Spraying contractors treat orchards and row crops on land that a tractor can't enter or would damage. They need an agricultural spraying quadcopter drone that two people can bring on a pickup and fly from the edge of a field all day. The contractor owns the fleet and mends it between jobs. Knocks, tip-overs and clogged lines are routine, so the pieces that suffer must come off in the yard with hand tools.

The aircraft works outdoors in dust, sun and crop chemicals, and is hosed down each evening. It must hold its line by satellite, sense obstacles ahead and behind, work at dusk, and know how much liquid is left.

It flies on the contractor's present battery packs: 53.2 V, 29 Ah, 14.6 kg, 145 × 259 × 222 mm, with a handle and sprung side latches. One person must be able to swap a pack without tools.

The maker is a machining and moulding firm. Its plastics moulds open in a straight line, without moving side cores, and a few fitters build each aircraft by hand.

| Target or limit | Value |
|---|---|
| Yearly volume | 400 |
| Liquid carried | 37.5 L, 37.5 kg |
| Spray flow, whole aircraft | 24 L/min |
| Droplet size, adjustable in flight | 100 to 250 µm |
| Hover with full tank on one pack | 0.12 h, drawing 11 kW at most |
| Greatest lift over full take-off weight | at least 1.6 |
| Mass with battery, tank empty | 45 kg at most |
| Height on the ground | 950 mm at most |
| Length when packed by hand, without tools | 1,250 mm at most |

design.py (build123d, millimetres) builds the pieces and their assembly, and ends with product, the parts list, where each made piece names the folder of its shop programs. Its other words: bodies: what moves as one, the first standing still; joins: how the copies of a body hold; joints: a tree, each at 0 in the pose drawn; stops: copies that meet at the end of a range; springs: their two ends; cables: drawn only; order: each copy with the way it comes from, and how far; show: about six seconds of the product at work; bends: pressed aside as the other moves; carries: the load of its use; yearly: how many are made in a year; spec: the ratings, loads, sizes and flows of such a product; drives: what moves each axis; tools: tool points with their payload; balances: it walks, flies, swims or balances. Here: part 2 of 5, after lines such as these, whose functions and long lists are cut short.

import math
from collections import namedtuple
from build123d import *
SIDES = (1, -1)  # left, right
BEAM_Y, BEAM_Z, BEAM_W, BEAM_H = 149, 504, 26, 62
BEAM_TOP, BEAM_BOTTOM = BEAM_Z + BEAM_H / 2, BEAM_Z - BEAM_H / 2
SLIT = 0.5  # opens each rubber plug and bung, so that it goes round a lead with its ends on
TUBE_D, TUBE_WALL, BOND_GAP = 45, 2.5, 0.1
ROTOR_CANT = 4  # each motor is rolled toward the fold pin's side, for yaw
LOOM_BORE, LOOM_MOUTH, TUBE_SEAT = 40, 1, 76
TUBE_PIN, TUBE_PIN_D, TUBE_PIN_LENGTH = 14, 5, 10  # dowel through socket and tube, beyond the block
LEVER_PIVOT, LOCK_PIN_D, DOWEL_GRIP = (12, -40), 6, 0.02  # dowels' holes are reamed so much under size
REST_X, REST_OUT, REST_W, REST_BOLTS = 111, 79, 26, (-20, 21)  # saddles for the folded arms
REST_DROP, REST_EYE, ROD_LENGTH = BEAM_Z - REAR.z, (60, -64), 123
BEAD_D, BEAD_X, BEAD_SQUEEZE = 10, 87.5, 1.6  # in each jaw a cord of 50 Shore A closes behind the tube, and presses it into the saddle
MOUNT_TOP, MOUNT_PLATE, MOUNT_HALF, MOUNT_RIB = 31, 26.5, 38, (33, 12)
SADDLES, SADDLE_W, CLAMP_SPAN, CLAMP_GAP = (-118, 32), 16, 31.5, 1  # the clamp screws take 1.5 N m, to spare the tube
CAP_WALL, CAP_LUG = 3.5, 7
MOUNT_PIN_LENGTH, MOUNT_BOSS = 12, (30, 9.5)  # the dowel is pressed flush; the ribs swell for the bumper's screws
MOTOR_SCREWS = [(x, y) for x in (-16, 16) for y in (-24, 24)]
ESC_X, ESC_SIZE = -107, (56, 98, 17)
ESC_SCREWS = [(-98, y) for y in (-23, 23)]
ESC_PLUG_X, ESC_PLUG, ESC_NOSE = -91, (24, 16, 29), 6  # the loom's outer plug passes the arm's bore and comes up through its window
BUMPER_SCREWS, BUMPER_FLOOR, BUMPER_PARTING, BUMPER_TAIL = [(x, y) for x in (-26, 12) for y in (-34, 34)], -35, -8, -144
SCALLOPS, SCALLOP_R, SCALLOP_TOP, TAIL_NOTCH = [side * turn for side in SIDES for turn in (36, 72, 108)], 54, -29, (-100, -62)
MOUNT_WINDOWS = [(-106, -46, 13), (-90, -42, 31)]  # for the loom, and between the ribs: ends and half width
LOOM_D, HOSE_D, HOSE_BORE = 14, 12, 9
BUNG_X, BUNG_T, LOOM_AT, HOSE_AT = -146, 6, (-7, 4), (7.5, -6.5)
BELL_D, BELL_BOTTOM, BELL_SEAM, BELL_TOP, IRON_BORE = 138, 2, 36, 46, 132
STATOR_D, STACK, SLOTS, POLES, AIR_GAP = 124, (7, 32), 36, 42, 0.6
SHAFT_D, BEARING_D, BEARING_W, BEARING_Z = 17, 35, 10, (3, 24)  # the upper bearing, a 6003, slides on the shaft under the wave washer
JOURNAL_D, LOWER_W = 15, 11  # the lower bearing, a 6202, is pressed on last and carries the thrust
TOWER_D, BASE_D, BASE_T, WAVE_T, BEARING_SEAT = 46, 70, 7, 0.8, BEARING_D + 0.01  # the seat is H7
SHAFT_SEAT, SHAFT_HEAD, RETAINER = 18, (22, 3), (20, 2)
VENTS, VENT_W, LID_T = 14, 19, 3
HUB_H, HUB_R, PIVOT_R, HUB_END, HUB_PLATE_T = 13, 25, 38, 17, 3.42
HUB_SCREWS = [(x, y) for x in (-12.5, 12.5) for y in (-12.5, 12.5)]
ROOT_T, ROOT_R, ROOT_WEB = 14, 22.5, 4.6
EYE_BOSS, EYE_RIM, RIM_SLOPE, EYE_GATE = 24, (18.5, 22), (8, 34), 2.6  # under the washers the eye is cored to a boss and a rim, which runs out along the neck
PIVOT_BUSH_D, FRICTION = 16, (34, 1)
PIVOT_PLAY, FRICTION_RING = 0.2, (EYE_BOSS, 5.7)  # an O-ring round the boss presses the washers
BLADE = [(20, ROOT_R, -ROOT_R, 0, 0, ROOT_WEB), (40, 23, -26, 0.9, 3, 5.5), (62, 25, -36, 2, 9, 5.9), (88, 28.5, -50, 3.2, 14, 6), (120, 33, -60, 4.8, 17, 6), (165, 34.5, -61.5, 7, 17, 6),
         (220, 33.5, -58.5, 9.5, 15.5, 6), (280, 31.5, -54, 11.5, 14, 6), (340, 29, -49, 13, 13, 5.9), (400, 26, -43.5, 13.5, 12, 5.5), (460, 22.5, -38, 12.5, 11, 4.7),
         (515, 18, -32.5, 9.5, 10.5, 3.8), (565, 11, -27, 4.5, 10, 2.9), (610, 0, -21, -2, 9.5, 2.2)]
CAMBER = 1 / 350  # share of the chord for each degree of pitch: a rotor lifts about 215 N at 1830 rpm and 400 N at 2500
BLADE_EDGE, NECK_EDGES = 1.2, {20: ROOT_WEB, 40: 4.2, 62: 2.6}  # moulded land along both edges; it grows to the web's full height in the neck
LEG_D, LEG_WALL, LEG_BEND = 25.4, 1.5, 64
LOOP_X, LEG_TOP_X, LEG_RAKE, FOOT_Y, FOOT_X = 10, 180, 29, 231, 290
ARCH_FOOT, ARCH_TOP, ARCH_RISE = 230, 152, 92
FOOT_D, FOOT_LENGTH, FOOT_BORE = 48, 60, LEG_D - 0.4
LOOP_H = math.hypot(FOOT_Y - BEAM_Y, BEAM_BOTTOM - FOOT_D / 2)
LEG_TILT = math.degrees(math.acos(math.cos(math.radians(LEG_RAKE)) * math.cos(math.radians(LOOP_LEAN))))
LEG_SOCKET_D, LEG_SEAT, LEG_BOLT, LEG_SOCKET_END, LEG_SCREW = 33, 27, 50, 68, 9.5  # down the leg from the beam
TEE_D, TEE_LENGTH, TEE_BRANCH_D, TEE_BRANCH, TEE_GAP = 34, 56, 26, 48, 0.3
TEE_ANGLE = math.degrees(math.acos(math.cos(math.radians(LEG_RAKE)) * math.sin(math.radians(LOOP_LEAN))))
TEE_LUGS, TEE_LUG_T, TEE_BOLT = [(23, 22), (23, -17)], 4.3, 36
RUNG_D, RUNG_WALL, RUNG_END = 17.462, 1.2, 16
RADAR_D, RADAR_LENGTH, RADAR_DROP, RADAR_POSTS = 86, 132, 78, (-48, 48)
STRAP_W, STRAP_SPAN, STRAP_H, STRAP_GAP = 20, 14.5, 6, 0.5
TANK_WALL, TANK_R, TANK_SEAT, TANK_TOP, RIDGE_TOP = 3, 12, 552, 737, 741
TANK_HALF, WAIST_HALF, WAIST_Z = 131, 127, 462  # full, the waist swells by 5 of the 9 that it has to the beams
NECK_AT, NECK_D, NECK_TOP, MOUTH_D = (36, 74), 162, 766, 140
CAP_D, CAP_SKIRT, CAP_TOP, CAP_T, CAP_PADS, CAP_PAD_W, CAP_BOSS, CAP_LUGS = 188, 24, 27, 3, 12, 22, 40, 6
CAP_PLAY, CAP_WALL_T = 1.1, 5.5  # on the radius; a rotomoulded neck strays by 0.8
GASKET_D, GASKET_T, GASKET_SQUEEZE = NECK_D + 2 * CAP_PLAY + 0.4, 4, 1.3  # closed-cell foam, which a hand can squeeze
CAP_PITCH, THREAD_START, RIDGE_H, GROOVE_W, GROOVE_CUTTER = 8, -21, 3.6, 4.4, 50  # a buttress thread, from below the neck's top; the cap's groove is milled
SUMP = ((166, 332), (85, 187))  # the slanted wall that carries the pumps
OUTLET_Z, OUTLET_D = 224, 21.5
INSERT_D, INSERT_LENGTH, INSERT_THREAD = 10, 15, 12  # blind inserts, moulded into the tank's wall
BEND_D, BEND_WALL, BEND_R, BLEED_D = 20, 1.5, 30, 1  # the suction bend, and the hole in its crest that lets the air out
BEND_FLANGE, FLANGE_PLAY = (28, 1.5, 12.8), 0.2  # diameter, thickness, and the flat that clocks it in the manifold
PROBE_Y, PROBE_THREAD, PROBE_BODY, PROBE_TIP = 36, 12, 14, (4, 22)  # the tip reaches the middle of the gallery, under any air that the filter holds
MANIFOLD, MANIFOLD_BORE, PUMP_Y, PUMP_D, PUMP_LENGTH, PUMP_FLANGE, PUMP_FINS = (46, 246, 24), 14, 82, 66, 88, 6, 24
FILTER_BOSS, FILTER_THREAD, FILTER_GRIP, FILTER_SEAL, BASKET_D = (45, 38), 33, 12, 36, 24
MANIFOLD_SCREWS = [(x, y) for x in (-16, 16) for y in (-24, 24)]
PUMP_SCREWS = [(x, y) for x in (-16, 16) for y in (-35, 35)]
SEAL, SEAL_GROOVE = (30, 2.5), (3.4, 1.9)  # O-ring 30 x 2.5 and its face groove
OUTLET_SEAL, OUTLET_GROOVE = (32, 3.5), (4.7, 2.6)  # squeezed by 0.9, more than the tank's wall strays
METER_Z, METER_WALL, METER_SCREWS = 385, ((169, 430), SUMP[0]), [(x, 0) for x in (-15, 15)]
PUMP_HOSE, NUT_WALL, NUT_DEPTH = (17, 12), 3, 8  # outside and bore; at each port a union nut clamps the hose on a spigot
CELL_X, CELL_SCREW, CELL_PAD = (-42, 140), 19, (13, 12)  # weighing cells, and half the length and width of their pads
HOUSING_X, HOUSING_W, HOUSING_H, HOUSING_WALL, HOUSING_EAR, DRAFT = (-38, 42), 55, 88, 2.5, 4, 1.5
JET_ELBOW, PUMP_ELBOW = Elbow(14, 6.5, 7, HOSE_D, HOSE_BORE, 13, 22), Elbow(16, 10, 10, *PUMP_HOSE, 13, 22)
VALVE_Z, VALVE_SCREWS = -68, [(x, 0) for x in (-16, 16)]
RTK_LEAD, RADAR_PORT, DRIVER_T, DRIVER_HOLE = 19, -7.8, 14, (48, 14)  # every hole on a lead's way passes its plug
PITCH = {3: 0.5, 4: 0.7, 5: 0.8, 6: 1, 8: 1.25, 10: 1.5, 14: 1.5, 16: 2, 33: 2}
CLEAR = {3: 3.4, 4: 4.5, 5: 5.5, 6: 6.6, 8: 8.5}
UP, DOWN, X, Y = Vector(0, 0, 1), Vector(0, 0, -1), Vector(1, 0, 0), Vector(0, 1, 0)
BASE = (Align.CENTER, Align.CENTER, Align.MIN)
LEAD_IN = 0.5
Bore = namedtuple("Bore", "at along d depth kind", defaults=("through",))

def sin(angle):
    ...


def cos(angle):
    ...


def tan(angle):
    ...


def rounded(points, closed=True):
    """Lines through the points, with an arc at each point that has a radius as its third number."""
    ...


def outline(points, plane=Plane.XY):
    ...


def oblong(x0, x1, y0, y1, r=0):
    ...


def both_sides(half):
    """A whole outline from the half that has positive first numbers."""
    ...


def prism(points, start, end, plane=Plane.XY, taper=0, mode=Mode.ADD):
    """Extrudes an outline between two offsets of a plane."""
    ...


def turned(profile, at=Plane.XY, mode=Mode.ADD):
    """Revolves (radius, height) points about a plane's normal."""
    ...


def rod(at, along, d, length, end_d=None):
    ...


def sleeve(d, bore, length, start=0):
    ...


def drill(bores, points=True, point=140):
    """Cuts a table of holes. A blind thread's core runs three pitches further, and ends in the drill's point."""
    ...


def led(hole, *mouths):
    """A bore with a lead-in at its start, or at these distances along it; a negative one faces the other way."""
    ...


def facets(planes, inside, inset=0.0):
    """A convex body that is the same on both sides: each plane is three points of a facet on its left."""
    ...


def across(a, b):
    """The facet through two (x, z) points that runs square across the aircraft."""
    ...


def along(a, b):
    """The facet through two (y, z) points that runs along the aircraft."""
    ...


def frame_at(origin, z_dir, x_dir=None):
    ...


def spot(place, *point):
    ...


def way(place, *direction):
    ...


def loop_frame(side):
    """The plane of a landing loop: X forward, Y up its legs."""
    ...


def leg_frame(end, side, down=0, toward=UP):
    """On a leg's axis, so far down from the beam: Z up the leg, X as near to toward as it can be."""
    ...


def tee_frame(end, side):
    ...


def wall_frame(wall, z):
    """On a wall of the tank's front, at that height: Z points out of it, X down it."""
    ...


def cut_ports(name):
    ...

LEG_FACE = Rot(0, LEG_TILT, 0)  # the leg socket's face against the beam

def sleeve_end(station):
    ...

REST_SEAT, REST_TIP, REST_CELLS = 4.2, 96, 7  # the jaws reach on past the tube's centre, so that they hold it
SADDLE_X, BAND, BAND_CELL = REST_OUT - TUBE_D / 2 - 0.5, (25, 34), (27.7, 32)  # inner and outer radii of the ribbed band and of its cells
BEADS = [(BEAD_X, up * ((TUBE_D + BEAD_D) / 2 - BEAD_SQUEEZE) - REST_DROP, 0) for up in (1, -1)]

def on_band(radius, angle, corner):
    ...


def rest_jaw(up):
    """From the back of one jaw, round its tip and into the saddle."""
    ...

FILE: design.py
def band_cell(k):
    """The first and the last cell follow the flat back of their jaw."""
    ends = [90 + 180 * (k + end) / REST_CELLS for end in (0.08, 0.92)]
    outer = [BAND_CELL[1] if 0 < k < REST_CELLS - 1 else (BAND_CELL[1] - 0.4) / abs(sin(angle)) for angle in ends]
    return [*[on_band(BAND_CELL[0], angle, 0.8) for angle in ends], on_band(outer[1], ends[1], 0.8), on_band(outer[0], ends[0], 0.8)]


REST_TOP = BAND[1] - REST_DROP
REST_OUTLINE = [(0, 29), (0, -29), (10, -33.6, 8), (56, -69, 6), (62.5, -69, 4), (65, -BAND[1] - REST_DROP, 3), *rest_jaw(-1), *rest_jaw(1)[::-1], (REST_SEAT, REST_TOP, 2), (REST_SEAT, 29)]
REST_WINDOW = [(REST_SEAT, -1.6, 1.5), (REST_SEAT, -27.8, 1), (12.5, -31.6, 4), (23, -31.6, 1.5), (23, -1.6, 1.5)]  # for the lower nut and its spanner
REST_POCKETS = [[(25.2, -1.4, 1.5), (65, -1.4, 0.8), on_band(35.2, 135, 20), on_band(35.2, 165, 20), (47, -31.8, 1), (25.2, -31.8, 1.5)],
                [(14.3, -34, 0.8), (47, -34, 1), on_band(35.2, 195, 20), (53.2, -53.2, 8), (58.5, -58.3, 0.8), (55.4, -62, 3), (55.4, -65.6, 1)], *map(band_cell, range(REST_CELLS))]
REST_BORES = [Bore((0, z, 0), X, CLEAR[4], REST_SEAT + 1) for z in REST_BOLTS]


def make_arm_rest(drilled=True):
    """A ribbed saddle for the folded arm, with a web in the middle. X points out from the beam."""
    with BuildPart() as rest:
        prism(REST_OUTLINE, 0, REST_W / 2)
        draft(rest.faces().filter_by(Plane.XY, reverse=True), Plane.XY, 0.6)
        prism(REST_WINDOW, 0, REST_W / 2, taper=-0.6, mode=Mode.SUBTRACT)
        for pocket in REST_POCKETS:
            prism(pocket, REST_W / 2, 1.25, taper=1, mode=Mode.SUBTRACT)
        add([rod((*REST_EYE, 0), UP, 4.3, REST_W / 2, 4.6), *[rod(at, UP, BEAD_D + 0.05, REST_W / 2, BEAD_D + 0.3) for at in BEADS]], mode=Mode.SUBTRACT)
        mirror(about=Plane.XY)
        if drilled:
            drill(REST_BORES)
    return rest.part


def make_rest_bead():
    with BuildPart() as bead:
        Cylinder(BEAD_D / 2, REST_W)
    return bead.part


def make_arm_tube(station):
    """Roll-wrapped carbon tube, cut and drilled by its maker. The motor's holes are on both sides, to serve left and right."""
    start, end = sleeve_end(station) - TUBE_SEAT, station.reach + SADDLES[1] + SADDLE_W / 2
    with BuildPart() as tube:
        turned(oblong(TUBE_D / 2 - TUBE_WALL, TUBE_D / 2, start, end), Plane.YZ)
        drill([Bore((station.block + TUBE_PIN, 0, TUBE_D / 2), DOWN, TUBE_PIN_D, 4)])
        for up in (1, -1):
            top = Vector(0, sin(ROTOR_CANT), up * cos(ROTOR_CANT))
            drill([Bore(X * (station.reach + SADDLES[0]) + top * TUBE_D / 2, -top, TUBE_PIN_D + 0.1, 4)])
            prism(oblong(-20, 20, -9, 9, 9), 15, TUBE_D / 2 + 1, Plane(X * (station.reach + ESC_PLUG_X + 3), X, top), mode=Mode.SUBTRACT)
    return tube.part


BUNG_D, BUNG_HOLES = TUBE_D - 2 * TUBE_WALL + 0.4, [(LOOM_AT, LOOM_D), (HOSE_AT, HOSE_D)]


def bung_section():
    with BuildSketch() as section:
        Circle(BUNG_D / 2)
        for (x, y), d in BUNG_HOLES:
            with Locations((x, y)):
                Circle(d / 2, mode=Mode.SUBTRACT)
                Rectangle(BUNG_D, SLIT, math.degrees(math.atan2(y, x)), align=(Align.MIN, Align.CENTER), mode=Mode.SUBTRACT)
    return section.sketch


def make_tube_bung():
    """Grips loom and hose at the far end of their slack, so that folding doesn't pull at controller or valve. It is put round them and pushed into the tube with them.."""
    with BuildPart() as bung:
        extrude(bung_section(), BUNG_T)
    return bung.part


# ---------------------------------------------------------------- motor and propeller

MOUNT_BORES = [*[Bore((x, y, CLAMP_GAP), UP, 5, 12, "tap") for x in SADDLES for y in (-CLAMP_SPAN, CLAMP_SPAN)],
               *[Bore((x, y, MOUNT_RIB[1]), UP, 4, 13, "tap") for x, y in BUMPER_SCREWS],
               *[Bore((x, y, MOUNT_TOP), DOWN, CLEAR[5], 7) for x, y in MOTOR_SCREWS],
               *[Bore((x, y, MOUNT_TOP), DOWN, CLEAR[4], 7) for x, y in ESC_SCREWS],
               *led(Bore((SADDLES[0], 0, MOUNT_TOP), DOWN, TUBE_PIN_D - DOWEL_GRIP, MOUNT_PIN_LENGTH, "ream"))]


def make_motor_mount():
    """A ribbed plate on two saddles. Its spigot centres the motor and backs the lower bearing.."""
    rear, front = SADDLES[0] - SADDLE_W / 2, SADDLES[1] + SADDLE_W / 2
    with BuildPart() as mount:
        prism(oblong(rear, front, -MOUNT_HALF, MOUNT_HALF, 3), CLAMP_GAP, MOUNT_TOP)
        inner = (rear + SADDLE_W, front - SADDLE_W)
        prism(oblong(*inner, -50, 50), 0, MOUNT_RIB[1], mode=Mode.SUBTRACT)
        (y, half), rib = MOUNT_BOSS, MOUNT_RIB[0]
        bosses = [point for x in sorted({x for x, _ in BUMPER_SCREWS}) for point in ((rib, x - half - 2, 5), (y, x - half / 2, 5), (y, x + half / 2, 5), (rib, x + half + 2, 5))][:-2]
        prism([(x, y, r) for y, x, r in both_sides([(rib, inner[0], 5), *bosses, (y, inner[1], 5)])], 0, MOUNT_PLATE, mode=Mode.SUBTRACT)
        add(rod((rear - 1, 0, 0), X, TUBE_D, front - rear + 2), mode=Mode.SUBTRACT)
        with Locations((0, 0, MOUNT_TOP)):
            Cylinder(BEARING_D / 2 - 0.03, BEARING_Z[0], align=BASE)
        Cylinder(BEARING_D / 2 - 2.5, 80, mode=Mode.SUBTRACT)
        for start, end, half in MOUNT_WINDOWS:
            prism(oblong(start, end, -half, half, 8), 0, MOUNT_TOP, mode=Mode.SUBTRACT)
        drill(MOUNT_BORES)
    return mount.part


def half_clamp(bore, wall, half, lug, gap):
    """The section of a clamp's half, below its tube."""
    with BuildSketch() as section:
        Circle(bore / 2 + wall)
        with Locations((0, -gap - lug / 2)):
            Rectangle(2 * half, lug)
        Circle(bore / 2, mode=Mode.SUBTRACT)
        with Locations((0, -gap)):
            Rectangle(4 * half, 2 * half, align=(Align.CENTER, Align.MIN), mode=Mode.SUBTRACT)
        fillet([v for v in section.vertices() if v.Y < -gap - 1 and abs(v.X) < half - 0.1], 2.5)
        fillet([v for v in section.vertices() if v.Y > -gap - 0.1 or abs(v.X) > half - 0.1], 0.5)
    return section.sketch


CLAMP_BORES = [Bore((x, -CLAMP_GAP, 0), -Y, CLEAR[5], CLAMP_GAP + CAP_LUG + 1) for x in (-CLAMP_SPAN, CLAMP_SPAN)]


def clamp_cap_section():
    return half_clamp(TUBE_D, CAP_WALL, MOUNT_HALF, CAP_LUG, CLAMP_GAP)


def make_clamp_cap():
    with BuildPart() as cap:
        extrude(clamp_cap_section(), SADDLE_W / 2, both=True)
        drill(CLAMP_BORES)
    return cap.part


BUMPER_BORES = [Bore((67 * cos(a), 67 * sin(a), 18), (-cos(a), -sin(a), 0), 9, 12) for a in (-20, 20)]


def bumper_envelope():
    with BuildPart() as skin:
        turned([(0, BUMPER_FLOOR), (47, BUMPER_FLOOR, 6), (68, -22, 3), (70, -18, 2), (76, -15, 4), (77, BUMPER_PARTING), (76, -3, 4), (68, 2, 4), (65, MOUNT_TOP, 2), (0, MOUNT_TOP)])
        add(facets([along((47, BUMPER_PARTING), (46, 14)), along((47, BUMPER_PARTING), (46, -17)), along((46, -17), (29, -33)), along((0, -33), (1, -33)), along((0, 14), (1, 14)),
                    across((BUMPER_TAIL, BUMPER_PARTING), (BUMPER_TAIL + 1, 14)), across((BUMPER_TAIL, BUMPER_PARTING), (BUMPER_TAIL + 12, -33)), across((-20, 0), (-20, 1))], (-100, 0, 0)))
        for turn in SCALLOPS:
            add(rod((SCALLOP_R * cos(turn), SCALLOP_R * sin(turn), SCALLOP_TOP), DOWN, 18, 7, 24), mode=Mode.SUBTRACT)
        rear, front = TAIL_NOTCH
        prism([(rear - 2, BUMPER_FLOOR), (rear, SCALLOP_TOP, 2), (front - 4, SCALLOP_TOP, 2), (front, BUMPER_FLOOR)], -50, 50, Plane.XZ, mode=Mode.SUBTRACT)
    return skin.part


def bumper_room():
    with BuildPart() as room:
        turned([(0, -16), (57, -16, 4), (59, 40), (0, 40)])
        prism(oblong(SADDLES[0] - 13, -20, -41, 41, 5), 40, -15.5, taper=2)
        prism([(-26, 40), (-23.5, -23.5, 22), (23.5, -23.5, 22), (26, 40)], BUMPER_TAIL - 5, 30, Plane.YZ)
        for x in SADDLES:
            prism(both_sides([(0, -27.5), (12, -27.5), (26, -17), (28, -10), (0, -10)]), x - SADDLE_W / 2 - 2, x + SADDLE_W / 2 + 2, Plane.YZ)
        for x, y in BUMPER_SCREWS:  # bosses that bear on the mount's ribs
            turned([(0, -20), (9.5, -20), (8.5, MOUNT_RIB[1]), (0, MOUNT_RIB[1])], Plane((x, y, 0)), Mode.SUBTRACT)
            add(rod((x, y, BUMPER_FLOOR), UP, 7.7, MOUNT_RIB[1] - BUMPER_FLOOR, 8.6))
        add(rod((49, 0, BUMPER_FLOOR), UP, 19, 22, 21.6))  # drain; on the rear arms the hose and the valve's lead leave here
    return room.part


def make_motor_bumper(drilled=True):
    """A shell of expanded polypropylene under the mount."""
    with BuildPart() as bumper:
        add(bumper_envelope())
        add(bumper_room(), mode=Mode.SUBTRACT)
        if drilled:
            drill(BUMPER_BORES)
    return bumper.part


TOWER_TOP = BEARING_Z[1] + BEARING_W
MOTOR_BASE = [(BEARING_D / 2 + 0.5, 0), (BASE_D / 2 - 0.5, 0), (BASE_D / 2, 0.5), (BASE_D / 2, BASE_T), (TOWER_D / 2 + 3, BASE_T), (TOWER_D / 2 + 3, BASE_T + 5), (TOWER_D / 2 - 0.02, BASE_T + 5),
              (TOWER_D / 2 - 0.02, TOWER_TOP + 1.5), (TOWER_D / 2 - 1, TOWER_TOP + 2.5), (BEARING_D / 2 - 2.5, TOWER_TOP + 2.5), (BEARING_D / 2 - 2.5, TOWER_TOP), (BEARING_SEAT / 2, TOWER_TOP), (BEARING_SEAT / 2, 0.5)]
MOTOR_BASE_BORES = [Bore((x, y, 0), UP, 5, BASE_T + 1, "tap through") for x, y in MOTOR_SCREWS]


def make_motor_base():
    """The tower for both bearings, bored from one side.."""
    with BuildPart() as base:
        turned(MOTOR_BASE)
        drill(MOTOR_BASE_BORES)
    return base.part


BEARING_SPACER = oblong(BEARING_D / 2 - 2.5, BEARING_D / 2 - 0.05, BEARING_Z[0] + LOWER_W, BEARING_Z[1])


def make_bearing_spacer():
    with BuildPart() as spacer:
        turned(BEARING_SPACER)
    return spacer.part


def make_stator():
    """Wound stack of 36 teeth on its spoked carrier.."""
    low, high = STACK
    with BuildPart() as stator:
        turned([(TOWER_D / 2, BASE_T + 5), (TOWER_D / 2 + 3, BASE_T + 5), (TOWER_D / 2 + 3, 20), (41, 20), (41, low), (44, low), (44, low - 4, 2), (58, low - 4, 2), (58, low), (STATOR_D / 2, low),
                (STATOR_D / 2, high), (58, high), (58, high + 4, 2), (44, high + 4, 2), (44, high), (41, high), (41, 24), (TOWER_D / 2 + 3, 24), (TOWER_D / 2 + 3, high), (TOWER_D / 2, high)])
        with BuildSketch():
            with PolarLocations(56, SLOTS, 180 / SLOTS):
                Rectangle(20, 1.6)
            with PolarLocations(33.5, 6):
                Circle(6)
        extrude(amount=BELL_TOP, mode=Mode.SUBTRACT)
    return stator.part


def make_magnet_ring():
    """Steel ring with 42 magnets."""
    with BuildPart() as ring:
        turned(oblong(IRON_BORE / 2, BELL_D / 2, BELL_BOTTOM, BELL_SEAM))
        with BuildSketch(Plane.XY.offset(STACK[0])):
            with PolarLocations(STATOR_D / 2 + AIR_GAP + 2, POLES):
                Rectangle(4, 7.5)
        extrude(amount=STACK[1] - STACK[0] - 0.5)
    return ring.part


LID_PILOT = IRON_BORE / 2 - 0.03
ROTOR_LID = [(SHAFT_SEAT / 2, TOWER_TOP + WAVE_T), (11.5, TOWER_TOP + WAVE_T), (11.5, 38), (HUB_R, 38), (HUB_R, BELL_TOP - LID_T), (LID_PILOT - 3, BELL_TOP - LID_T), (LID_PILOT - 3, STACK[1]), (LID_PILOT - 0.4, STACK[1]),
             (LID_PILOT, STACK[1] + 0.4), (LID_PILOT, BELL_SEAM), (BELL_D / 2, BELL_SEAM), (BELL_D / 2, BELL_TOP - 2), (BELL_D / 2 - 2, BELL_TOP), (SHAFT_SEAT / 2 + 0.4, BELL_TOP), (SHAFT_SEAT / 2, BELL_TOP - 0.4)]
LID_BORES = [*[Bore((x, y, BELL_TOP), DOWN, 5, 9, "tap through") for x, y in HUB_SCREWS], *[Bore((x, 0, BELL_TOP), DOWN, 9, 5) for x in (-PIVOT_R, PIVOT_R)]]
VENT_TOP = BELL_TOP - LID_T


def make_rotor_lid():
    """Its slotted rim pumps air through the stator."""
    with BuildPart() as lid:
        turned(ROTOR_LID)
        with BuildSketch(Plane.XY.offset(STACK[1])):
            with PolarLocations(IRON_BORE / 2, VENTS):
                Rectangle(12, VENT_W)
        extrude(amount=VENT_TOP - STACK[1], mode=Mode.SUBTRACT)
        drill(LID_BORES)
    return lid.part


JOURNAL_R, SHAFT_R, SEAT_R, SHOULDER_Z = JOURNAL_D / 2 + 0.003, SHAFT_D / 2 - 0.005, SHAFT_SEAT / 2 + 0.02, BEARING_Z[0] + LOWER_W
MOTOR_SHAFT = [(0, BEARING_Z[0]), (JOURNAL_R - 0.5, BEARING_Z[0]), (JOURNAL_R, BEARING_Z[0] + 1), (JOURNAL_R, SHOULDER_Z), (SHAFT_R - 0.3, SHOULDER_Z), (SHAFT_R, SHOULDER_Z + 0.6), (SHAFT_R, TOWER_TOP + 1),
               (SEAT_R, TOWER_TOP + 2.5), (SEAT_R, BELL_TOP), (SHAFT_HEAD[0] / 2 - 0.03, BELL_TOP),
               (SHAFT_HEAD[0] / 2 - 0.03, BELL_TOP + SHAFT_HEAD[1] - 0.5), (SHAFT_HEAD[0] / 2 - 0.53, BELL_TOP + SHAFT_HEAD[1]), (0, BELL_TOP + SHAFT_HEAD[1])]
SHAFT_BORES = [Bore((0, 0, BEARING_Z[0]), UP, 8, 16, "tap"), Bore((0, 0, BELL_TOP + SHAFT_HEAD[1]), DOWN, 11, 21, "blind")]


def make_motor_shaft():
    with BuildPart() as shaft:
        turned(MOTOR_SHAFT)
        drill(SHAFT_BORES)
    return shaft.part


HUB_SEAT = HUB_H - 5.5
HUB_BORES = [*[Bore((x, y, HUB_H), DOWN, CLEAR[5], HUB_H + 1) for x, y in HUB_SCREWS], *[Bore((x, y, HUB_H), DOWN, 9.5, HUB_H - HUB_SEAT, "flat") for x, y in HUB_SCREWS],
             *[Bore((x, 0, HUB_H), DOWN, 8, HUB_H + 1, "tap through") for x in (-PIVOT_R, PIVOT_R)]]


def make_propeller_hub():
    with BuildPart() as hub:
        tip = PIVOT_R + HUB_END
        prism([(tip, -14, 16), (tip, 14, 16), (0, HUB_R + 0.5, HUB_R), (-tip, 14, 16), (-tip, -14, 16), (0, -HUB_R - 0.5, HUB_R)], 0, HUB_H)
        Cylinder(SHAFT_HEAD[0] / 2, SHAFT_HEAD[1] + 0.5, align=BASE, mode=Mode.SUBTRACT)
        drill(HUB_BORES)
    return hub.part


def make_hub_plate():
    with BuildPart() as plate:
        with BuildSketch():
            SlotCenterToCenter(2 * PIVOT_R, 2 * HUB_END - 2)
            with GridLocations(0, 32, 1, 2):  # the hub's screws go in past the waist
                SlotCenterToCenter(26, 17, mode=Mode.SUBTRACT)
            with GridLocations(2 * PIVOT_R, 0, 2, 1):
                Circle(CLEAR[8] / 2, mode=Mode.SUBTRACT)
        extrude(amount=HUB_PLATE_T)
    return plate.part


PIVOT_H = ROOT_T + 2 * FRICTION[1] + PIVOT_PLAY  # the bolt clamps the bush, not the blade
PIVOT_BUSH = [(4.1, 0), (PIVOT_BUSH_D / 2 - 0.4, 0), (PIVOT_BUSH_D / 2 - 0.1, 0.3), (PIVOT_BUSH_D / 2 - 0.1, PIVOT_H - 0.3), (PIVOT_BUSH_D / 2 - 0.4, PIVOT_H), (4.1, PIVOT_H)]


def make_pivot_bush():
    with BuildPart() as bush:
        turned(PIVOT_BUSH)
    return bush.part


def blade_line(station, spin, lift):
    """Points across the blade from its leading edge: the camber line at lift 0, the back at 1, the face at -1."""
    x, lead, trail, rise, pitch, thick = station
    land, points = NECK_EDGES.get(x, BLADE_EDGE), []
    draft = abs(lift) * land / 2 * tan(5)
    for s in (0, 0.04, 0.14, 0.32, 0.55, 0.8, 1):
        y = lead + (trail - lead) * s + draft * (2 * s - 1)
        camber = (lead - trail) * pitch * CAMBER * 4 * s * (1 - s)
        half = land / 2 + (thick - land) / 2 * 3.08 * math.sqrt(s) * (1 - s) ** 1.5  # thickest at a quarter of the chord, which keeps the mass forward
        points.append(Vector(x, spin * y, rise + y * tan(pitch) + camber + lift * half))
    return points


def blade_curve(points):
    return Edge.make_spline(points, parameters=[0, 0.06, 0.16, 0.33, 0.55, 0.8, 1])


def horseshoe(r, reach):
    return [(reach, r), (-r, r, r - 0.01), (-r, -r, r - 0.01), (reach, -r)]


BLADE_BORES = [Bore((0, 0, -ROOT_T), UP, PIVOT_BUSH_D, 2 * ROOT_T)]


def make_blade(spin, drilled=True):
    """Spin 1 turns anticlockwise, seen from above. The origin is the middle of its eye, which is filled from a diaphragm and so has no weld line."""
    sections, half, web, neck, boss, (inner, outer), (top, foot) = [], ROOT_T / 2, ROOT_WEB / 2, BLADE[0][0], EYE_BOSS / 2, EYE_RIM, RIM_SLOPE
    for station in BLADE:
        back, middle, face = (blade_line(station, spin, lift) for lift in (1, 0, -1))
        edges = [Edge.make_line(skin[k], middle[k]) for skin in (back, face) for k in (0, -1)]
        sections.append(Face(Wire([blade_curve(back), edges[1], edges[3], blade_curve(face), edges[2], edges[0]])))
    with BuildPart() as rim:
        for up in (1, -1):
            prism([*horseshoe(outer, foot + 2), *horseshoe(inner, foot + 2)[::-1]], 0, up * half, taper=0.8)
        prism([(-ROOT_R, -half), (top, -half), (foot, 0.6), (top, half), (-ROOT_R, half)], -ROOT_R, ROOT_R, Plane.XZ, mode=Mode.INTERSECT)
    with BuildPart() as blade:
        for up in (1, -1):
            prism(horseshoe(ROOT_R, foot), 0, up * web, taper=5)
        split(bisect_by=Plane.YZ.offset(neck), keep=Keep.BOTTOM)
        loft(sections)
        add(rim.part)
        for up in (1, -1):
            turned([(0, 0), (boss + 1, 0), (boss + 1, up * web), (boss + 0.05, up * web, 0.5), (boss - 0.05, up * half), (0, up * half)])
            add(rod((0, 0, up * half), DOWN * up, PIVOT_BUSH_D - 0.25, half - EYE_GATE / 2, PIVOT_BUSH_D - 0.45), mode=Mode.SUBTRACT)
        if drilled:
            drill(BLADE_BORES)
    return blade.part


ESC_BORES = [Bore((x, y, MOUNT_TOP), UP, 4, 8, "tap") for x, y in ESC_SCREWS]


def controller_nose(grip=0):
    """One cut corner keys it."""
    x, y = (size / 2 - 2 + grip for size in ESC_PLUG[:2])
    with BuildPart() as nose:
        shape = [(ESC_PLUG_X + u, *p) for u, *p in ((-x, -y, 2), (x, -y, 2), (x, y - 3), (x - 3, y), (-x, y, 2))]
        chamfer(prism(shape, MOUNT_TOP, MOUNT_TOP + ESC_NOSE).edges().group_by(Axis.Z)[-1], LEAD_IN)
    return nose.part

def make_controller_plug():
    length, width, height = ESC_PLUG
    with BuildPart() as plug:
        prism(oblong(ESC_PLUG_X - length / 2, ESC_PLUG_X + length / 2, -width / 2, width / 2, 3), MOUNT_TOP - height, MOUNT_TOP)
        add(controller_nose(grip=0.02))
    return plug.part


def make_speed_controller():
    length, width, height = ESC_SIZE
    x0, x1, top = ESC_X - length / 2, ESC_X + length / 2, MOUNT_TOP + height
    with BuildPart() as esc:
        prism(oblong(x0, x1, -width / 2, width / 2, 4), 16, top)
        prism(oblong(x0 - 1, x1 + 1, -MOUNT_HALF - 1, MOUNT_HALF + 1), 15, MOUNT_TOP, mode=Mode.SUBTRACT)
        loft([outline(oblong(x0 + 2, x1 - 2, 3 - width / 2, width / 2 - 3), Plane.XY.offset(top)), outline(oblong(x0 + 14, x1 - 14, 16 - width / 2, width / 2 - 16), Plane.XY.offset(top + 7))])
        prism(oblong(x1 - 1, -BELL_D / 2 - 3, -20, 20, 3), MOUNT_TOP, top - 4)
        for y in range(-40, 41, 10):
            prism([(x0 - 1, top - 4), (x0 + 12, top - 4), (x0 + 12, top + 2), (x1, top + 2), (x1, top + 9), (x0 - 1, top + 9)], y - 1.5, y + 1.5, Plane.XZ, mode=Mode.SUBTRACT)
        for y in (-35, 35):  # a guard rib at each end of the lid
            prism([(x0 + 5, top), (x1 - 5, top), (x1 - 12, top + 9, 3), (x0 + 12, top + 9, 3)], y - 1.25, y + 1.25, Plane.XZ)
        with BuildSketch(Plane.XY.offset(top - 3)):  # the lid's seam
            add(outline(oblong(x0, x1, -width / 2, width / 2, 4)))
            add(outline(oblong(x0 + 0.6, x1 - 0.6, 0.6 - width / 2, width / 2 - 0.6, 3.4)), mode=Mode.SUBTRACT)
        extrude(amount=0.8, mode=Mode.SUBTRACT)
        prism(oblong(-28, 28, MOUNT_TOP + 1, top - 5, 1), x0 - 1, x0, Plane.YZ)
        add(controller_nose(), mode=Mode.SUBTRACT)
        drill(ESC_BORES, points=False)
    return esc.part


# ---------------------------------------------------------------- landing gear

LEG_HEEL = LEG_TOP_X + LOOP_H * tan(LEG_RAKE)
LOOP_PATH = both_sides([(ARCH_TOP, ARCH_RISE, LEG_BEND), (ARCH_FOOT, 0, LEG_BEND), (LEG_HEEL, 0, LEG_BEND), (LEG_TOP_X + LEG_SEAT * sin(LEG_RAKE), LOOP_H - LEG_SEAT * cos(LEG_RAKE))][::-1])


def loop_bores(side):
    local, bores = loop_frame(side).inverse(), []
    for end in (1, -1):
        for place, d in ((leg_frame(end, side, LEG_BOLT), CLEAR[5]), (tee_frame(end, side), CLEAR[4])):
            bores.append(Bore(spot(local * place, 0, LEG_D / 2, 0), way(local * place, 0, -1, 0), d, LEG_D + 1))
    return bores


def make_landing_loop(side):
    path = rounded(LOOP_PATH, closed=False)
    with BuildPart() as loop:
        with BuildSketch(Plane(path @ 0, z_dir=path % 0)):
            Circle(LEG_D / 2)
            Circle(LEG_D / 2 - LEG_WALL, mode=Mode.SUBTRACT)
        sweep(path=path)
        drill(loop_bores(side))
    return loop.part


LEG_HEAD = math.ceil(LEG_SOCKET_D / 2 * tan(LEG_TILT)) + 1
LEG_SOCKET = [(0, LEG_HEAD), (LEG_SOCKET_D / 2, LEG_HEAD), (LEG_SOCKET_D / 2, 1 - LEG_SOCKET_END), (LEG_SOCKET_D / 2 - 1, -LEG_SOCKET_END), (LEG_D / 2 + 0.55, -LEG_SOCKET_END),
              (LEG_D / 2 + 0.05, 0.5 - LEG_SOCKET_END), (LEG_D / 2 + 0.05, -LEG_SEAT), (0, -LEG_SEAT)]
LEG_SOCKET_BORES = [*[Bore(spot(LEG_FACE, x, 0, 0), way(LEG_FACE, 0, 0, -1), 6, 10, "tap") for x in (-LEG_SCREW, LEG_SCREW)], Bore((0, LEG_SOCKET_D / 2, -LEG_BOLT), -Y, CLEAR[5], LEG_SOCKET_D + 1)]


def make_leg_socket():
    with BuildPart() as socket:
        turned(LEG_SOCKET)
        split(bisect_by=Plane(LEG_FACE), keep=Keep.BOTTOM)
        drill(LEG_SOCKET_BORES)
    return socket.part


BRANCH = Vector(sin(TEE_ANGLE), 0, cos(TEE_ANGLE))
TEE_SCREWS = [*[(Vector(x, 0, z), TEE_GAP + TEE_LUG_T) for x, z in TEE_LUGS], (Vector(0, 0, 0), TEE_D / 2 + 0.5), (BRANCH * TEE_BOLT, TEE_BRANCH_D / 2 + 0.5)]


def tee_envelope(side):
    with BuildPart() as tee:
        r, h = TEE_D / 2, TEE_LENGTH / 2
        turned([(0, -h - 0.5), (r - 1.5, -h), (r, 1.5 - h), (r, h - 1.5), (r - 1.5, h), (0, h + 0.5)])
        r = TEE_BRANCH_D / 2
        turned([(0, 0), (r, 0), (r, TEE_BRANCH - 1.5), (r - 1.5, TEE_BRANCH), (0, TEE_BRANCH + 0.5)], Plane((0, 0, 0), Y, BRANCH))
        prism([(10, 27), (29, 29, 5), (29, -23, 5), (10, -23)], 0, -side * (TEE_GAP + TEE_LUG_T), Plane.XZ, taper=2)
        for at, height in TEE_SCREWS[2:]:
            add(rod(at, Y * side, 11, height, 10))
        split(bisect_by=Plane((0, side * TEE_GAP, 0), z_dir=Y * side))
    return tee.part


def tee_room(side):
    return [rod((0, 0, -TEE_LENGTH), UP, LEG_D, 2 * TEE_LENGTH), rod((0, 0, 0), BRANCH, RUNG_D, 2 * TEE_BRANCH), *[rod(at, Y * side, 4.8, height, 4.4) for at, height in TEE_SCREWS]]


def make_tee_half(side):
    with BuildPart() as half:
        add(tee_envelope(side))
        for room in tee_room(side):
            add(room, mode=Mode.SUBTRACT)
    return half.part


def rung_half(end):
    return tee_frame(end, 1).position.Y - RUNG_END


def rung_bores(end):
    through = way(tee_frame(end, 1), 0, 1, 0)
    return [Bore(Y * side * (rung_half(end) + RUNG_END - TEE_BOLT) + through * RUNG_D / 2, -through, CLEAR[4], RUNG_D + 1) for side in SIDES]


def make_cross_tube(end):
    with BuildPart() as rung:
        turned(oblong(RUNG_D / 2 - RUNG_WALL, RUNG_D / 2, -rung_half(end), rung_half(end)), Plane.XZ)
        drill(rung_bores(end))
    return rung.part


def make_foot():
    """A ribbed sleeve, pushed along the tube."""
    r, h, root = FOOT_D / 2, FOOT_LENGTH / 2, LEG_D / 2 + 5
    ribs = [p for z in (-20, -7, 7, 20) for p in ((root, z - 4.2, 1), (r, z - 3.2, 2), (r, z + 3.2, 2), (root, z + 4.2, 1))]
    with BuildPart() as foot:
        turned([(FOOT_BORE / 2, -h), (root - 1, -h, 1), *ribs, (root - 1, h, 1), (FOOT_BORE / 2, h)])
    return foot.part


STRAP_BORES = [Bore((x, -STRAP_GAP, 0), -Y, CLEAR[4], STRAP_H + 2) for x in (-STRAP_SPAN, STRAP_SPAN)]


def radar_clamp_section():
    return half_clamp(RUNG_D, 2.5, STRAP_SPAN + 5, STRAP_H, STRAP_GAP)


def make_radar_clamp():
    with BuildPart() as clamp:
        extrude(radar_clamp_section(), STRAP_W / 2, both=True)
        drill(STRAP_BORES)
    return clamp.part


REAR_RADAR_BORES = [Bore((x, y, -STRAP_GAP), DOWN, 4, 10, "tap") for x in (-STRAP_SPAN, STRAP_SPAN) for y in RADAR_POSTS]


def make_rear_radar():
    r, h = RADAR_D / 2, RADAR_LENGTH / 2
    with BuildPart() as radar:
        turned([(0, -h), (r - 1, -h, 10), (r - 1, h - 14), (r + 1, h - 14), (r + 1, h, 3), (0, h)], Plane((0, 0, -RADAR_DROP), z_dir=-Y))
        for y in RADAR_POSTS:
            prism(oblong(-19, 19, y - 8, y + 8, 3), -STRAP_GAP, 20 - RADAR_DROP)
        add(rod((0, -h, 0), Y, RUNG_D, 2 * h), mode=Mode.SUBTRACT)
        turned([(0, 8 - h), (r - 6, 8 - h), (r - 6, h - 30), (4.05, h - 30), (4.05, h - 6), (0, h - 6)], Plane((0, 0, -RADAR_DROP), z_dir=-Y), Mode.SUBTRACT)
        cut_ports("Rear radar")
        drill(REAR_RADAR_BORES, points=False)
    return radar.part


def make_radar_antenna():
    """The array that turns inside either radar, on its spindle.."""
    with BuildPart() as antenna:
        turned([(0, -20), (4, -20), (4, 0.1), (20, 0.1), (20, 6), (0, 6)])
        prism(oblong(-28, 28, -3, 3), 6, 58)
    return antenna.part


# ---------------------------------------------------------------- tank and spray system

OUTLET, METER = wall_frame(SUMP, OUTLET_Z), wall_frame(METER_WALL, METER_Z)
WAIST_SIDE, TANK_SIDE = along((WAIST_HALF, 0), (WAIST_HALF, 1)), along((TANK_HALF, WAIST_Z), (TANK_HALF - 2, 190))
PAD_FACE, KEEL_X = BEAM_Y - CELL_PAD[1], (CELL_X[0] + CELL_PAD[0] + 0.4, CELL_X[1] - CELL_PAD[0] - 0.4)


def level(z):
    return across((0, z), (1, z))


def tank_foot(back):
    """The rear and front facets of the tank's lower body, set back so far."""
    return [across((back - 78, 570), (back - 74.5, 360)), across((169 - back, 430), (166 - back, 332))]


# Facets, a point inside, and the places across the aircraft. The keel drops between the front and rear weighing pads and the collar between the left and right: they centre the tank within 1.5 mm.
TANK_BODIES = {
    "shoulder": ([along((182, TANK_SEAT), (180, 710)), along((180, 710), (153, TANK_TOP)), level(TANK_TOP), level(TANK_SEAT), across((-81, TANK_SEAT), (-78, TANK_TOP)),
                  across((232, TANK_SEAT), (229, TANK_TOP)), ((191, 182, TANK_SEAT), (226, 106, TANK_SEAT), (189.5, 179, TANK_TOP))], (60, 0, 620), [0]),
    "ridge": ([along((32, 705), (30, RIDGE_TOP)), level(RIDGE_TOP), level(705), across((-72, 705), (-71, RIDGE_TOP)), across((200, 705), (199, RIDGE_TOP))], (60, 0, 725), [-113]),
    "keel": ([along((172, 0), (172, 1)), level(TANK_SEAT - 7), level(590), *[across((x, 0), (x, 1)) for x in KEEL_X]], (60, 0, 570), [0]),
    "collar": ([along((PAD_FACE - 1.5, 0), (PAD_FACE - 1.5, 1)), level(TANK_SEAT - 11), level(600), across((-79.5, 0), (-79.5, 1)), across((200, 0), (200, 1))], (60, 0, 570), [0]),
    "chest": ([along((WAIST_HALF - 0.3, 0), (WAIST_HALF - 0.3, 1)), across((223, 570), (221, 415)), ((205, WAIST_HALF, 570), (223, 108, 570), (203, WAIST_HALF, 415)), level(590),
               across((225, 418), (100, 410)), across((100, 0), (100, 1))], (160, 0, 500), [0]),
    "waist": ([WAIST_SIDE, *tank_foot(0.5), level(420), level(595)], (50, 0, 500), [0]),
    "foot": ([TANK_SIDE, *tank_foot(0), across((-74, 340), (-40, 236)), across((-40, 236), (26, 187)), level(SUMP[1][1]), across(*SUMP), level(WAIST_Z)], (50, 0, 350), [0]),
    "panels": ([along((TANK_HALF + 1.5, WAIST_Z), (TANK_HALF + 1, 300)), across((6, WAIST_Z), (9, 300)), across((104, WAIST_Z), (102, 300)), level(296), level(WAIST_Z - 14)], (60, 0, 400), [0])}


def tank_body(inset):
    """The tank's skin, or with its wall as inset the room inside."""
    r, top = NECK_D / 2 - inset, NECK_TOP - inset
    with BuildPart() as body:
        for planes, inside, places in TANK_BODIES.values():
            block = facets(planes, inside, inset)
            with Locations([(0, y, 0) for y in places]):
                add(block.fillet(TANK_R - inset, block.edges()))
        flare = TANK_TOP + 4 - inset * tan(22.5)
        turned([(0, 685), (r + 10.3, 685), (r + 9.3, flare - 9, 8 - inset), (r + 0.3, flare), (r - 0.15, top, 7 - inset), (0, top)], Plane((*NECK_AT, 0)))
    return body.part


TANK_BORES = [Bore(OUTLET.position, way(OUTLET, 0, 0, -1), OUTLET_D, TANK_WALL + 1)]
INSERTS = [wall * Pos(x, y, 0) for wall, spots in ((OUTLET, MANIFOLD_SCREWS), (METER, METER_SCREWS)) for x, y in spots]
INSERT_BORES = [Bore((0, 0, 0), DOWN, 5, INSERT_THREAD, "tap")]


def make_tank_insert(tapped_=True):
    """Closed at its inner end, so that no screw meets the liquid. Its face is the hard seat of what is screwed to it. Knurl and anchor grooves are left out."""
    with BuildPart() as insert:
        turned([(0, 0), (INSERT_D / 2, 0), (INSERT_D / 2, -INSERT_LENGTH, 2), (0, -INSERT_LENGTH)])
        if tapped_:
            drill(INSERT_BORES, points=False)
    return insert.part


def insert_boss():
    """The melt coats an insert as it does the mould."""
    r, end = INSERT_D / 2 + TANK_WALL, -INSERT_LENGTH - TANK_WALL
    with BuildPart() as boss:
        turned([(0, -1), (r, -1), (r, end, 2 + TANK_WALL), (0, end)])
    return boss.part


def cap_thread(section, start, half_turns):
    """Sweeps a (radius, height) section up a right-hand helix, from that height on +Y."""
    half = Solid.sweep(outline(section, Plane.XZ).face(), Edge.make_helix(CAP_PITCH, CAP_PITCH / 2, NECK_D / 2), is_frenet=True)
    return [Pos(0, 0, start + k * CAP_PITCH / 2) * Rot(0, 0, 90 + 180 * k) * half for k in range(half_turns)]


def tank_skin():
    r = NECK_D / 2
    with BuildPart() as skin:
        add(tank_body(0))
        with Locations((*NECK_AT, NECK_TOP)):
            for ridge in cap_thread([(r - 0.5, -GROOVE_W / 2 - 0.23), (r + RIDGE_H, -GROOVE_W / 2), (r + RIDGE_H, 0), (r - 0.5, 1.6)], THREAD_START, 3):
                add(ridge)
    return skin.part


def tank_room():
    """The melt runs thin over the ridges that the skin's inside corners raise."""
    room, normals = tank_body(TANK_WALL), {}
    for face in room.faces():
        for edge in face.edges():
            normals.setdefault(edge, []).append(face.normal_at(edge @ 0.5))
    chords = [(edge @ (k / n), edge @ ((k + 1) / n)) for edge, pair in normals.items() if pair[0].get_angle(pair[-1]) > 75 and edge.length > 1.5
              for n in [1 if edge.geom_type == GeomType.LINE else math.ceil(edge.length / 14)] for k in range(n)]
    return room + [rod(a, b - a, 1.7, (b - a).length) for a, b in chords] - [place * insert_boss() for place in INSERTS]


def make_tank():
    """It holds 40 L to the brim, and 37.5 L in work."""
    with BuildPart() as tank:
        add(tank_skin())
        add(tank_room(), mode=Mode.SUBTRACT)
        add([place * make_tank_insert(False) for place in INSERTS], mode=Mode.SUBTRACT)
        drill([Bore((*NECK_AT, NECK_TOP), DOWN, MOUTH_D, TANK_WALL + 1), *TANK_BORES])
    return tank.part


CAP_LID = GASKET_T - GASKET_SQUEEZE  # the gasket's seat above the neck
CAP_BORE, CAP_RIM = NECK_D / 2 + CAP_PLAY, NECK_D / 2 + CAP_PLAY + CAP_WALL_T
CAP_SKIN = [(0, -CAP_SKIRT), (CAP_RIM + 0.4, -CAP_SKIRT), (CAP_RIM - 0.1, CAP_LID + CAP_T, 3.5), (72, CAP_LID + CAP_T, 2), (64, 14, 4), (CAP_BOSS + 1, 14, 1.5), (CAP_BOSS, CAP_TOP, 3), (0, CAP_TOP)]
CAP_ROOM = [(0, -CAP_SKIRT), (CAP_BORE + 0.25, -CAP_SKIRT), (CAP_BORE, CAP_LID), (70.7, CAP_LID, 5), (62.7, 14 - CAP_T, 2), (CAP_BOSS - 1.8, 14 - CAP_T, 4), (CAP_BOSS - 2.8, CAP_TOP - CAP_T, 1.5), (0, CAP_TOP - CAP_T)]
VENT_D = 12
CAP_BORES = [Bore((0, 0, CAP_TOP), DOWN, VENT_D, CAP_T + 1)]


def round_cap(count, *sections):
    """Outlines for lofts, evenly spaced round the cap's axis, from sections of (height, inner radius, outer radius, from side, to side)."""
    return [[outline(oblong(*size), Plane((0, 0, z), (cos(360 * k / count), sin(360 * k / count), 0))) for z, *size in sections] for k in range(count)]


def cap_envelope():
    half, rim = CAP_PAD_W / 2, CAP_D / 2
    with BuildPart() as cap:
        turned(CAP_SKIN)
        pads = round_cap(CAP_PADS, (-CAP_SKIRT, CAP_RIM - 2, rim + 0.5, -half - 0.5, half + 0.5), (CAP_LID, CAP_RIM - 2, rim - 0.5, -half, half))
        ribs = [rib for y in (1.5 - half, half - 1.5) for rib in round_cap(CAP_PADS, (CAP_LID, 62, rim - 1, y - 1.1, y + 1.1), (13.5, 62, 74, y - 0.8, y + 0.8))]
        lugs = round_cap(CAP_LUGS, (13, CAP_BOSS - 2, 62, -1.5, 1.5), (CAP_TOP - 1, CAP_BOSS - 2, 55, -1.2, 1.2))
        for sections in pads + ribs + lugs:
            loft(sections)
    return cap.part


GROOVE_R, GROOVE_END = CAP_BORE + RIDGE_H, THREAD_START + 2 * CAP_PITCH


def make_tank_cap(machined=True):
    half, pad = GROOVE_W / 2, CAP_PAD_W / 2 - 1.8
    with BuildPart() as cap:
        add(cap_envelope())
        turned(CAP_ROOM, mode=Mode.SUBTRACT)
        for sections in round_cap(CAP_PADS, (-CAP_SKIRT, CAP_RIM - 0.6, CAP_D / 2 - 1.5, -pad - 0.5, pad + 0.5), (CAP_LID - 2.5, CAP_RIM - 0.3, CAP_D / 2 - 2.4, -pad, pad)):  # the pads are hollow
            loft(sections, mode=Mode.SUBTRACT)
        if machined:
            *turns, last, beyond = cap_thread([(NECK_D / 2 - 1, -half - 0.32), (GROOVE_R, -half - 0.06), (GROOVE_R, half + 0.06), (NECK_D / 2 - 1, half + 0.32)], THREAD_START - CAP_PITCH, 7)
            ceiling = GROOVE_END + half + 0.03  # the groove runs out on the cutter's radius
            run_out = [last & rod((0, 0, ceiling), DOWN, CAP_D, 2 * CAP_PITCH), beyond & rod((0, GROOVE_R - GROOVE_CUTTER / 2 - 0.02, ceiling), DOWN, GROOVE_CUTTER, CAP_PITCH)]
            for groove in turns + run_out:
                add(groove, mode=Mode.SUBTRACT)
            drill(CAP_BORES)
    return cap.part


def make_cap_gasket():
    return sleeve(GASKET_D, MOUTH_D, GASKET_T)


def make_vent(hole, wall):
    """Its stem seals in the hole, and its barb opens behind the wall."""
    r = hole / 2
    with BuildPart() as vent:
        turned([(r / 3, -wall - 5), (r - 0.5, -wall - 5), (r + 0.7, -wall - 0.2), (r + 0.2, -wall - 0.2), (r + 0.2, 0), (2 * r - 1, 0), (2 * r - 1, r, 2), (r / 3, r)])
    return vent.part


SUMP_LEAN = math.degrees(math.atan2(SUMP[0][0] - SUMP[1][0], SUMP[0][1] - SUMP[1][1]))
BEND_AXIS, BEND_TURN = Axis((BEND_R, 0, 0), Y), 90 + SUMP_LEAN  # its mouth looks straight down, 8 mm above the floor


def on_bend(turn, out=0):
    """A point of the suction bend, so far round it and so far outside its centre line."""
    return Vector(BEND_R - (BEND_R + out) * cos(turn), 0, -(BEND_R + out) * sin(turn))


BLEED = Bore(on_bend(SUMP_LEAN, BEND_D / 2), on_bend(SUMP_LEAN) - on_bend(SUMP_LEAN, 1), BLEED_D, BEND_WALL + 1)


def bend_flange(grown=0):
    d, thickness, flat = BEND_FLANGE
    with BuildSketch() as flange:
        Circle(d / 2 + grown)
        with Locations((-flat - grown, 0)):
            Rectangle(d, 2 * d, align=(Align.MAX, Align.CENTER), mode=Mode.SUBTRACT)
    return flange.sketch


def make_suction_bend():
    """It is swung in through the outlet from outside, and the manifold holds its flange to the tank.."""
    with BuildPart() as bend_:
        extrude(bend_flange(), BEND_FLANGE[1])
        Hole(BEND_D / 2 - BEND_WALL)
        with BuildSketch(Plane.XY.rotated((0, 0, 180))):
            Circle(BEND_D / 2)
            Circle(BEND_D / 2 - BEND_WALL, mode=Mode.SUBTRACT)
        revolve(axis=BEND_AXIS.reverse(), revolution_arc=BEND_TURN)
        drill([BLEED])
    return bend_.part


def window(at, size):
    (x, y), (width, height, r) = at, size
    return oblong(x - width / 2, x + width / 2, y - height / 2, y + height / 2, r)


def make_sheet_seal(shape, holes, thickness):
    with BuildPart() as seal:
        prism(shape, 0, thickness)
        for at, size in holes:
            if isinstance(size, tuple):
                prism(window(at, size), 0, thickness, mode=Mode.SUBTRACT)
            else:
                drill([Bore((*at, 0), UP, size, thickness)])
    return seal.part


MANIFOLD_H, PLUG_LENGTH, FILTER_TOP, BASKET_SEAT = MANIFOLD[2], 16, FILTER_BOSS[1], 5
FILTER_BORES = [Bore((0, 0, FILTER_TOP), DOWN, FILTER_THREAD - PITCH[FILTER_THREAD], FILTER_TOP - BASKET_SEAT, "flat"), Bore((0, 0, 0), UP, BASKET_D + 0.5, BASKET_SEAT + 1)]
FILTER_TAP = Bore((0, 0, FILTER_TOP), DOWN, FILTER_THREAD, FILTER_GRIP + 3, "tap")
MANIFOLD_BORES = [*[Bore((0, side * PUMP_Y, MANIFOLD_H), DOWN, MANIFOLD_BORE, MANIFOLD_H / 2, "blind") for side in SIDES],
                  *[Bore((x, y, MANIFOLD_H), DOWN, CLEAR[5], MANIFOLD_H + 1) for x, y in MANIFOLD_SCREWS],
                  *[Bore((x, side * PUMP_Y + y, MANIFOLD_H), DOWN, 4, 12, "tap") for side in SIDES for x, y in PUMP_SCREWS]]
PROBE_BORE = Bore((-MANIFOLD[0] / 2, PROBE_Y, MANIFOLD_H / 2), X, 10, (MANIFOLD[0] - MANIFOLD_BORE) / 2 + 4, "tap through")
GALLERY = [Bore((0, side * MANIFOLD[1] / 2, MANIFOLD_H / 2), -Y * side, d, depth, kind) for side in SIDES for d, depth, kind in ((MANIFOLD_BORE, MANIFOLD[1] / 2 - 4, "through"), (16, PLUG_LENGTH + 3, "tap"))]


def make_pump_manifold():
    """Leads the tank's outlet through the filter to both pumps; plugs close the ends of its gallery."""
    width, length, height = MANIFOLD
    ring, (groove, deep) = (SEAL[0] + SEAL[1]) / 2, SEAL_GROOVE
    with BuildPart() as manifold:
        prism(oblong(-width / 2, width / 2, -length / 2, length / 2, 6), 0, height)
        Cylinder(FILTER_BOSS[0] / 2, FILTER_TOP, align=BASE)
        turned(oblong(OUTLET_SEAL[0] / 2, OUTLET_SEAL[0] / 2 + OUTLET_GROOVE[0], 0, OUTLET_GROOVE[1]), mode=Mode.SUBTRACT)
        extrude(bend_flange(FLANGE_PLAY), BEND_FLANGE[1], mode=Mode.SUBTRACT)
        for side in SIDES:
            turned(oblong(ring - groove / 2, ring + groove / 2, height - deep, height), Plane((0, side * PUMP_Y, 0)), Mode.SUBTRACT)
        drill([*FILTER_BORES, *MANIFOLD_BORES, *GALLERY, PROBE_BORE])
        drill([FILTER_TAP], points=False)
    return manifold.part


def make_gallery_plug():
    with BuildPart() as plug:
        turned([(0, -PLUG_LENGTH), (8, -PLUG_LENGTH), (8, 0), (10.5, 0), (10.5, 3), (9.5, 4), (0, 4)])
        with BuildSketch(Plane.XY.offset(4)):
            RegularPolygon(4, 6, major_radius=False)
        extrude(amount=-6, mode=Mode.SUBTRACT)
    return plug.part


def make_empty_probe():
    thread, body, (tip, reach) = PROBE_THREAD, PROBE_BODY, PROBE_TIP
    with BuildPart() as probe:
        turned([(0, -reach), (tip / 2, -reach, 1), (tip / 2, -thread), (4.2, -thread), (5, 0.8 - thread), (5, 0), (5, body - 4), (2.5, body), (0, body)])
        with BuildSketch():
            RegularPolygon(6.5, 6, major_radius=False)
        extrude(amount=5)
    return probe.part


def make_filter_cap():
    """Unscrewed by hand, it brings the strainer out with it and drains the manifold."""
    r, ring, (groove, deep) = FILTER_THREAD / 2, (FILTER_SEAL + SEAL[1]) / 2, SEAL_GROOVE
    with BuildPart() as cap:
        turned([(0, 5), (FILTER_BOSS[0] / 2, 5, 1), (FILTER_BOSS[0] / 2, 0), (ring + groove / 2, 0), (ring + groove / 2, deep), (ring - groove / 2, deep), (ring - groove / 2, 0), (r, 0), (r, 1 - FILTER_GRIP),
                (r - 1, -FILTER_GRIP), (BASKET_D / 2 - 0.02, -FILTER_GRIP), (BASKET_D / 2 - 0.02, 2), (0, 2)])
        prism(oblong(-20, 20, -3, 3, 2), 5, 15)
    return cap.part


def make_strainer():
    """A basket whose open end lies in the manifold's inlet."""
    r, end = BASKET_D / 2, BEND_FLANGE[1] + 0.5 - FILTER_TOP
    with BuildPart() as strainer:
        turned([(0, 2), (r, 2), (r, end), (r - 0.8, end), (r - 0.8, 1), (0, 1)])
        for z in (-28, -17.5):
            for turn in (X, Y):
                add(rod(Vector(0, 0, z) - turn * BASKET_D, turn, 9.5, 2 * BASKET_D), mode=Mode.SUBTRACT)
    return strainer.part


def hose_port(mouth, into, length, hose, wall=NUT_WALL):
    """A union nut round the end of a hose; the spigot inside it is left out."""
    add(rod(mouth, into, hose + 2 * wall, length))
    drill([Bore(mouth, into, hose, NUT_DEPTH)])


PUMP_OUTLET = frame_at((-PUMP_D / 2 - 3, 0, 17), -X, Y)
PUMP_BORES = [Bore(PUMP_OUTLET.position, X, PUMP_ELBOW.thread, PUMP_ELBOW.length + 2, "tap")]


def make_pump_body():
    r, end, (x, y) = PUMP_D / 2, PUMP_LENGTH, PUMP_SCREWS[-1]
    with BuildPart() as pump:
        turned([(0, 0), (r, 0), (r, 34), (r - 4, 36), (r - 4, 44), (r - 1.5, 45), (r - 1.5, 51), (r - 4, 52), (r - 4, end - 13), (r - 2.5, end - 12), (r - 2.5, end - 4), (r - 1, end - 4), (r - 1, end, 2), (0, end)])
        prism(oblong(-x - 6, x + 6, -y - 6, y + 6, 6), 0, PUMP_FLANGE)
        with BuildSketch(Plane.XY.offset(end - 12)):
            with PolarLocations(r - 2, PUMP_FINS):
                Rectangle(3, 2)
        extrude(amount=9)
        for z, length in ((24, 10), (end - 13, 8)):  # lugs, and the heads of their screws
            with BuildSketch(Plane.XY.offset(z)):
                with PolarLocations(r - 1, 4, 45):
                    Circle(4)
            extrude(amount=length)
            with BuildSketch(Plane.XY.offset(z + length)):
                with PolarLocations(r - 0.5, 4, 45):
                    Circle(2.7)
            extrude(amount=2.5)
        add(rod(PUMP_OUTLET.position, X, 22, 12))
        turned([(0, 0), (MANIFOLD_BORE / 2, 0), (MANIFOLD_BORE / 2, 9), (22, 9), (22, 22), (13, 22), (13, 56), (3.05, 56), (3.05, 64), (0, 64)], mode=Mode.SUBTRACT)
        drill([Bore(PUMP_OUTLET.position, X, PUMP_ELBOW.bore, 18), *PUMP_BORES, *[Bore((*at, 0), UP, CLEAR[4], PUMP_FLANGE) for at in PUMP_SCREWS]], points=False)
    return pump.part


def make_impeller():
    """Vanes, magnet and spindle of the pump.."""
    with BuildPart() as impeller:
        turned([(0, 18), (20, 18), (20, 21), (12, 21), (12, 55.9), (3, 55.9), (3, 63.5), (0, 63.5)])
        with BuildSketch(Plane.XY.offset(10)):
            with PolarLocations(13, 6):
                Rectangle(12, 1.6, rotation=25)
        extrude(amount=8)
    return impeller.part


METER_IN, METER_OUT = (50, 19, 17), (-10, 50, 17)  # the left channel's ports


def make_flow_meter():
    with BuildPart() as meter:
        prism(oblong(-23, 23, -35, 35, 5), 0, 32)
        for side in SIDES:
            inlet, outlet = (Vector(x, side * y, z) for x, y, z in (METER_IN, METER_OUT))
            hose_port(inlet, -X, 28, PUMP_HOSE[0], 5)
            hose_port(outlet, -Y * side, 16, HOSE_D)
            drill([Bore(inlet, -X, PUMP_HOSE[1], inlet.X - outlet.X + 6), Bore(outlet, -Y * side, HOSE_BORE, METER_OUT[1] - METER_IN[1])])
        cut_ports("Flow meter")
        for x, y in METER_SCREWS:
            drill([Bore((x, y, 32), DOWN, CLEAR[5], 33), Bore((x, y, 32), DOWN, 10, 28)])
    return meter.part


def make_weighing_cell():
    (x, y), top = CELL_PAD, TANK_SEAT - BEAM_TOP
    with BuildPart() as cell:
        prism(oblong(-25, 25, -y, y, 4), 0, 4)
        prism(oblong(-x, x, -y, y, 3), 4, 7.5)
        Cylinder(6, 9, align=BASE)
        prism(oblong(-x, x, -y, y, 3), 8.5, top)  # the pad spreads the load on the tank's wall
        drill([Bore((x, 0, 4), DOWN, CLEAR[4], 5) for x in (-CELL_SCREW, CELL_SCREW)])
    return cell.part


VALVE_SEAT = frame_at((HOUSING_X[1] + VALVE_Z * tan(DRAFT), 0, VALVE_Z), (cos(DRAFT), 0, -sin(DRAFT)), Y)
HOUSING_BORES = [*[Bore(spot(VALVE_SEAT, x, y, 0), way(VALVE_SEAT, 0, 0, -1), CLEAR[3], HOUSING_WALL + 1) for x, y in VALVE_SCREWS],
                 Bore(spot(VALVE_SEAT, 0, DRIVER_HOLE[0], 0), way(VALVE_SEAT, 0, 0, -1), DRIVER_HOLE[1], HOUSING_WALL + 1)]
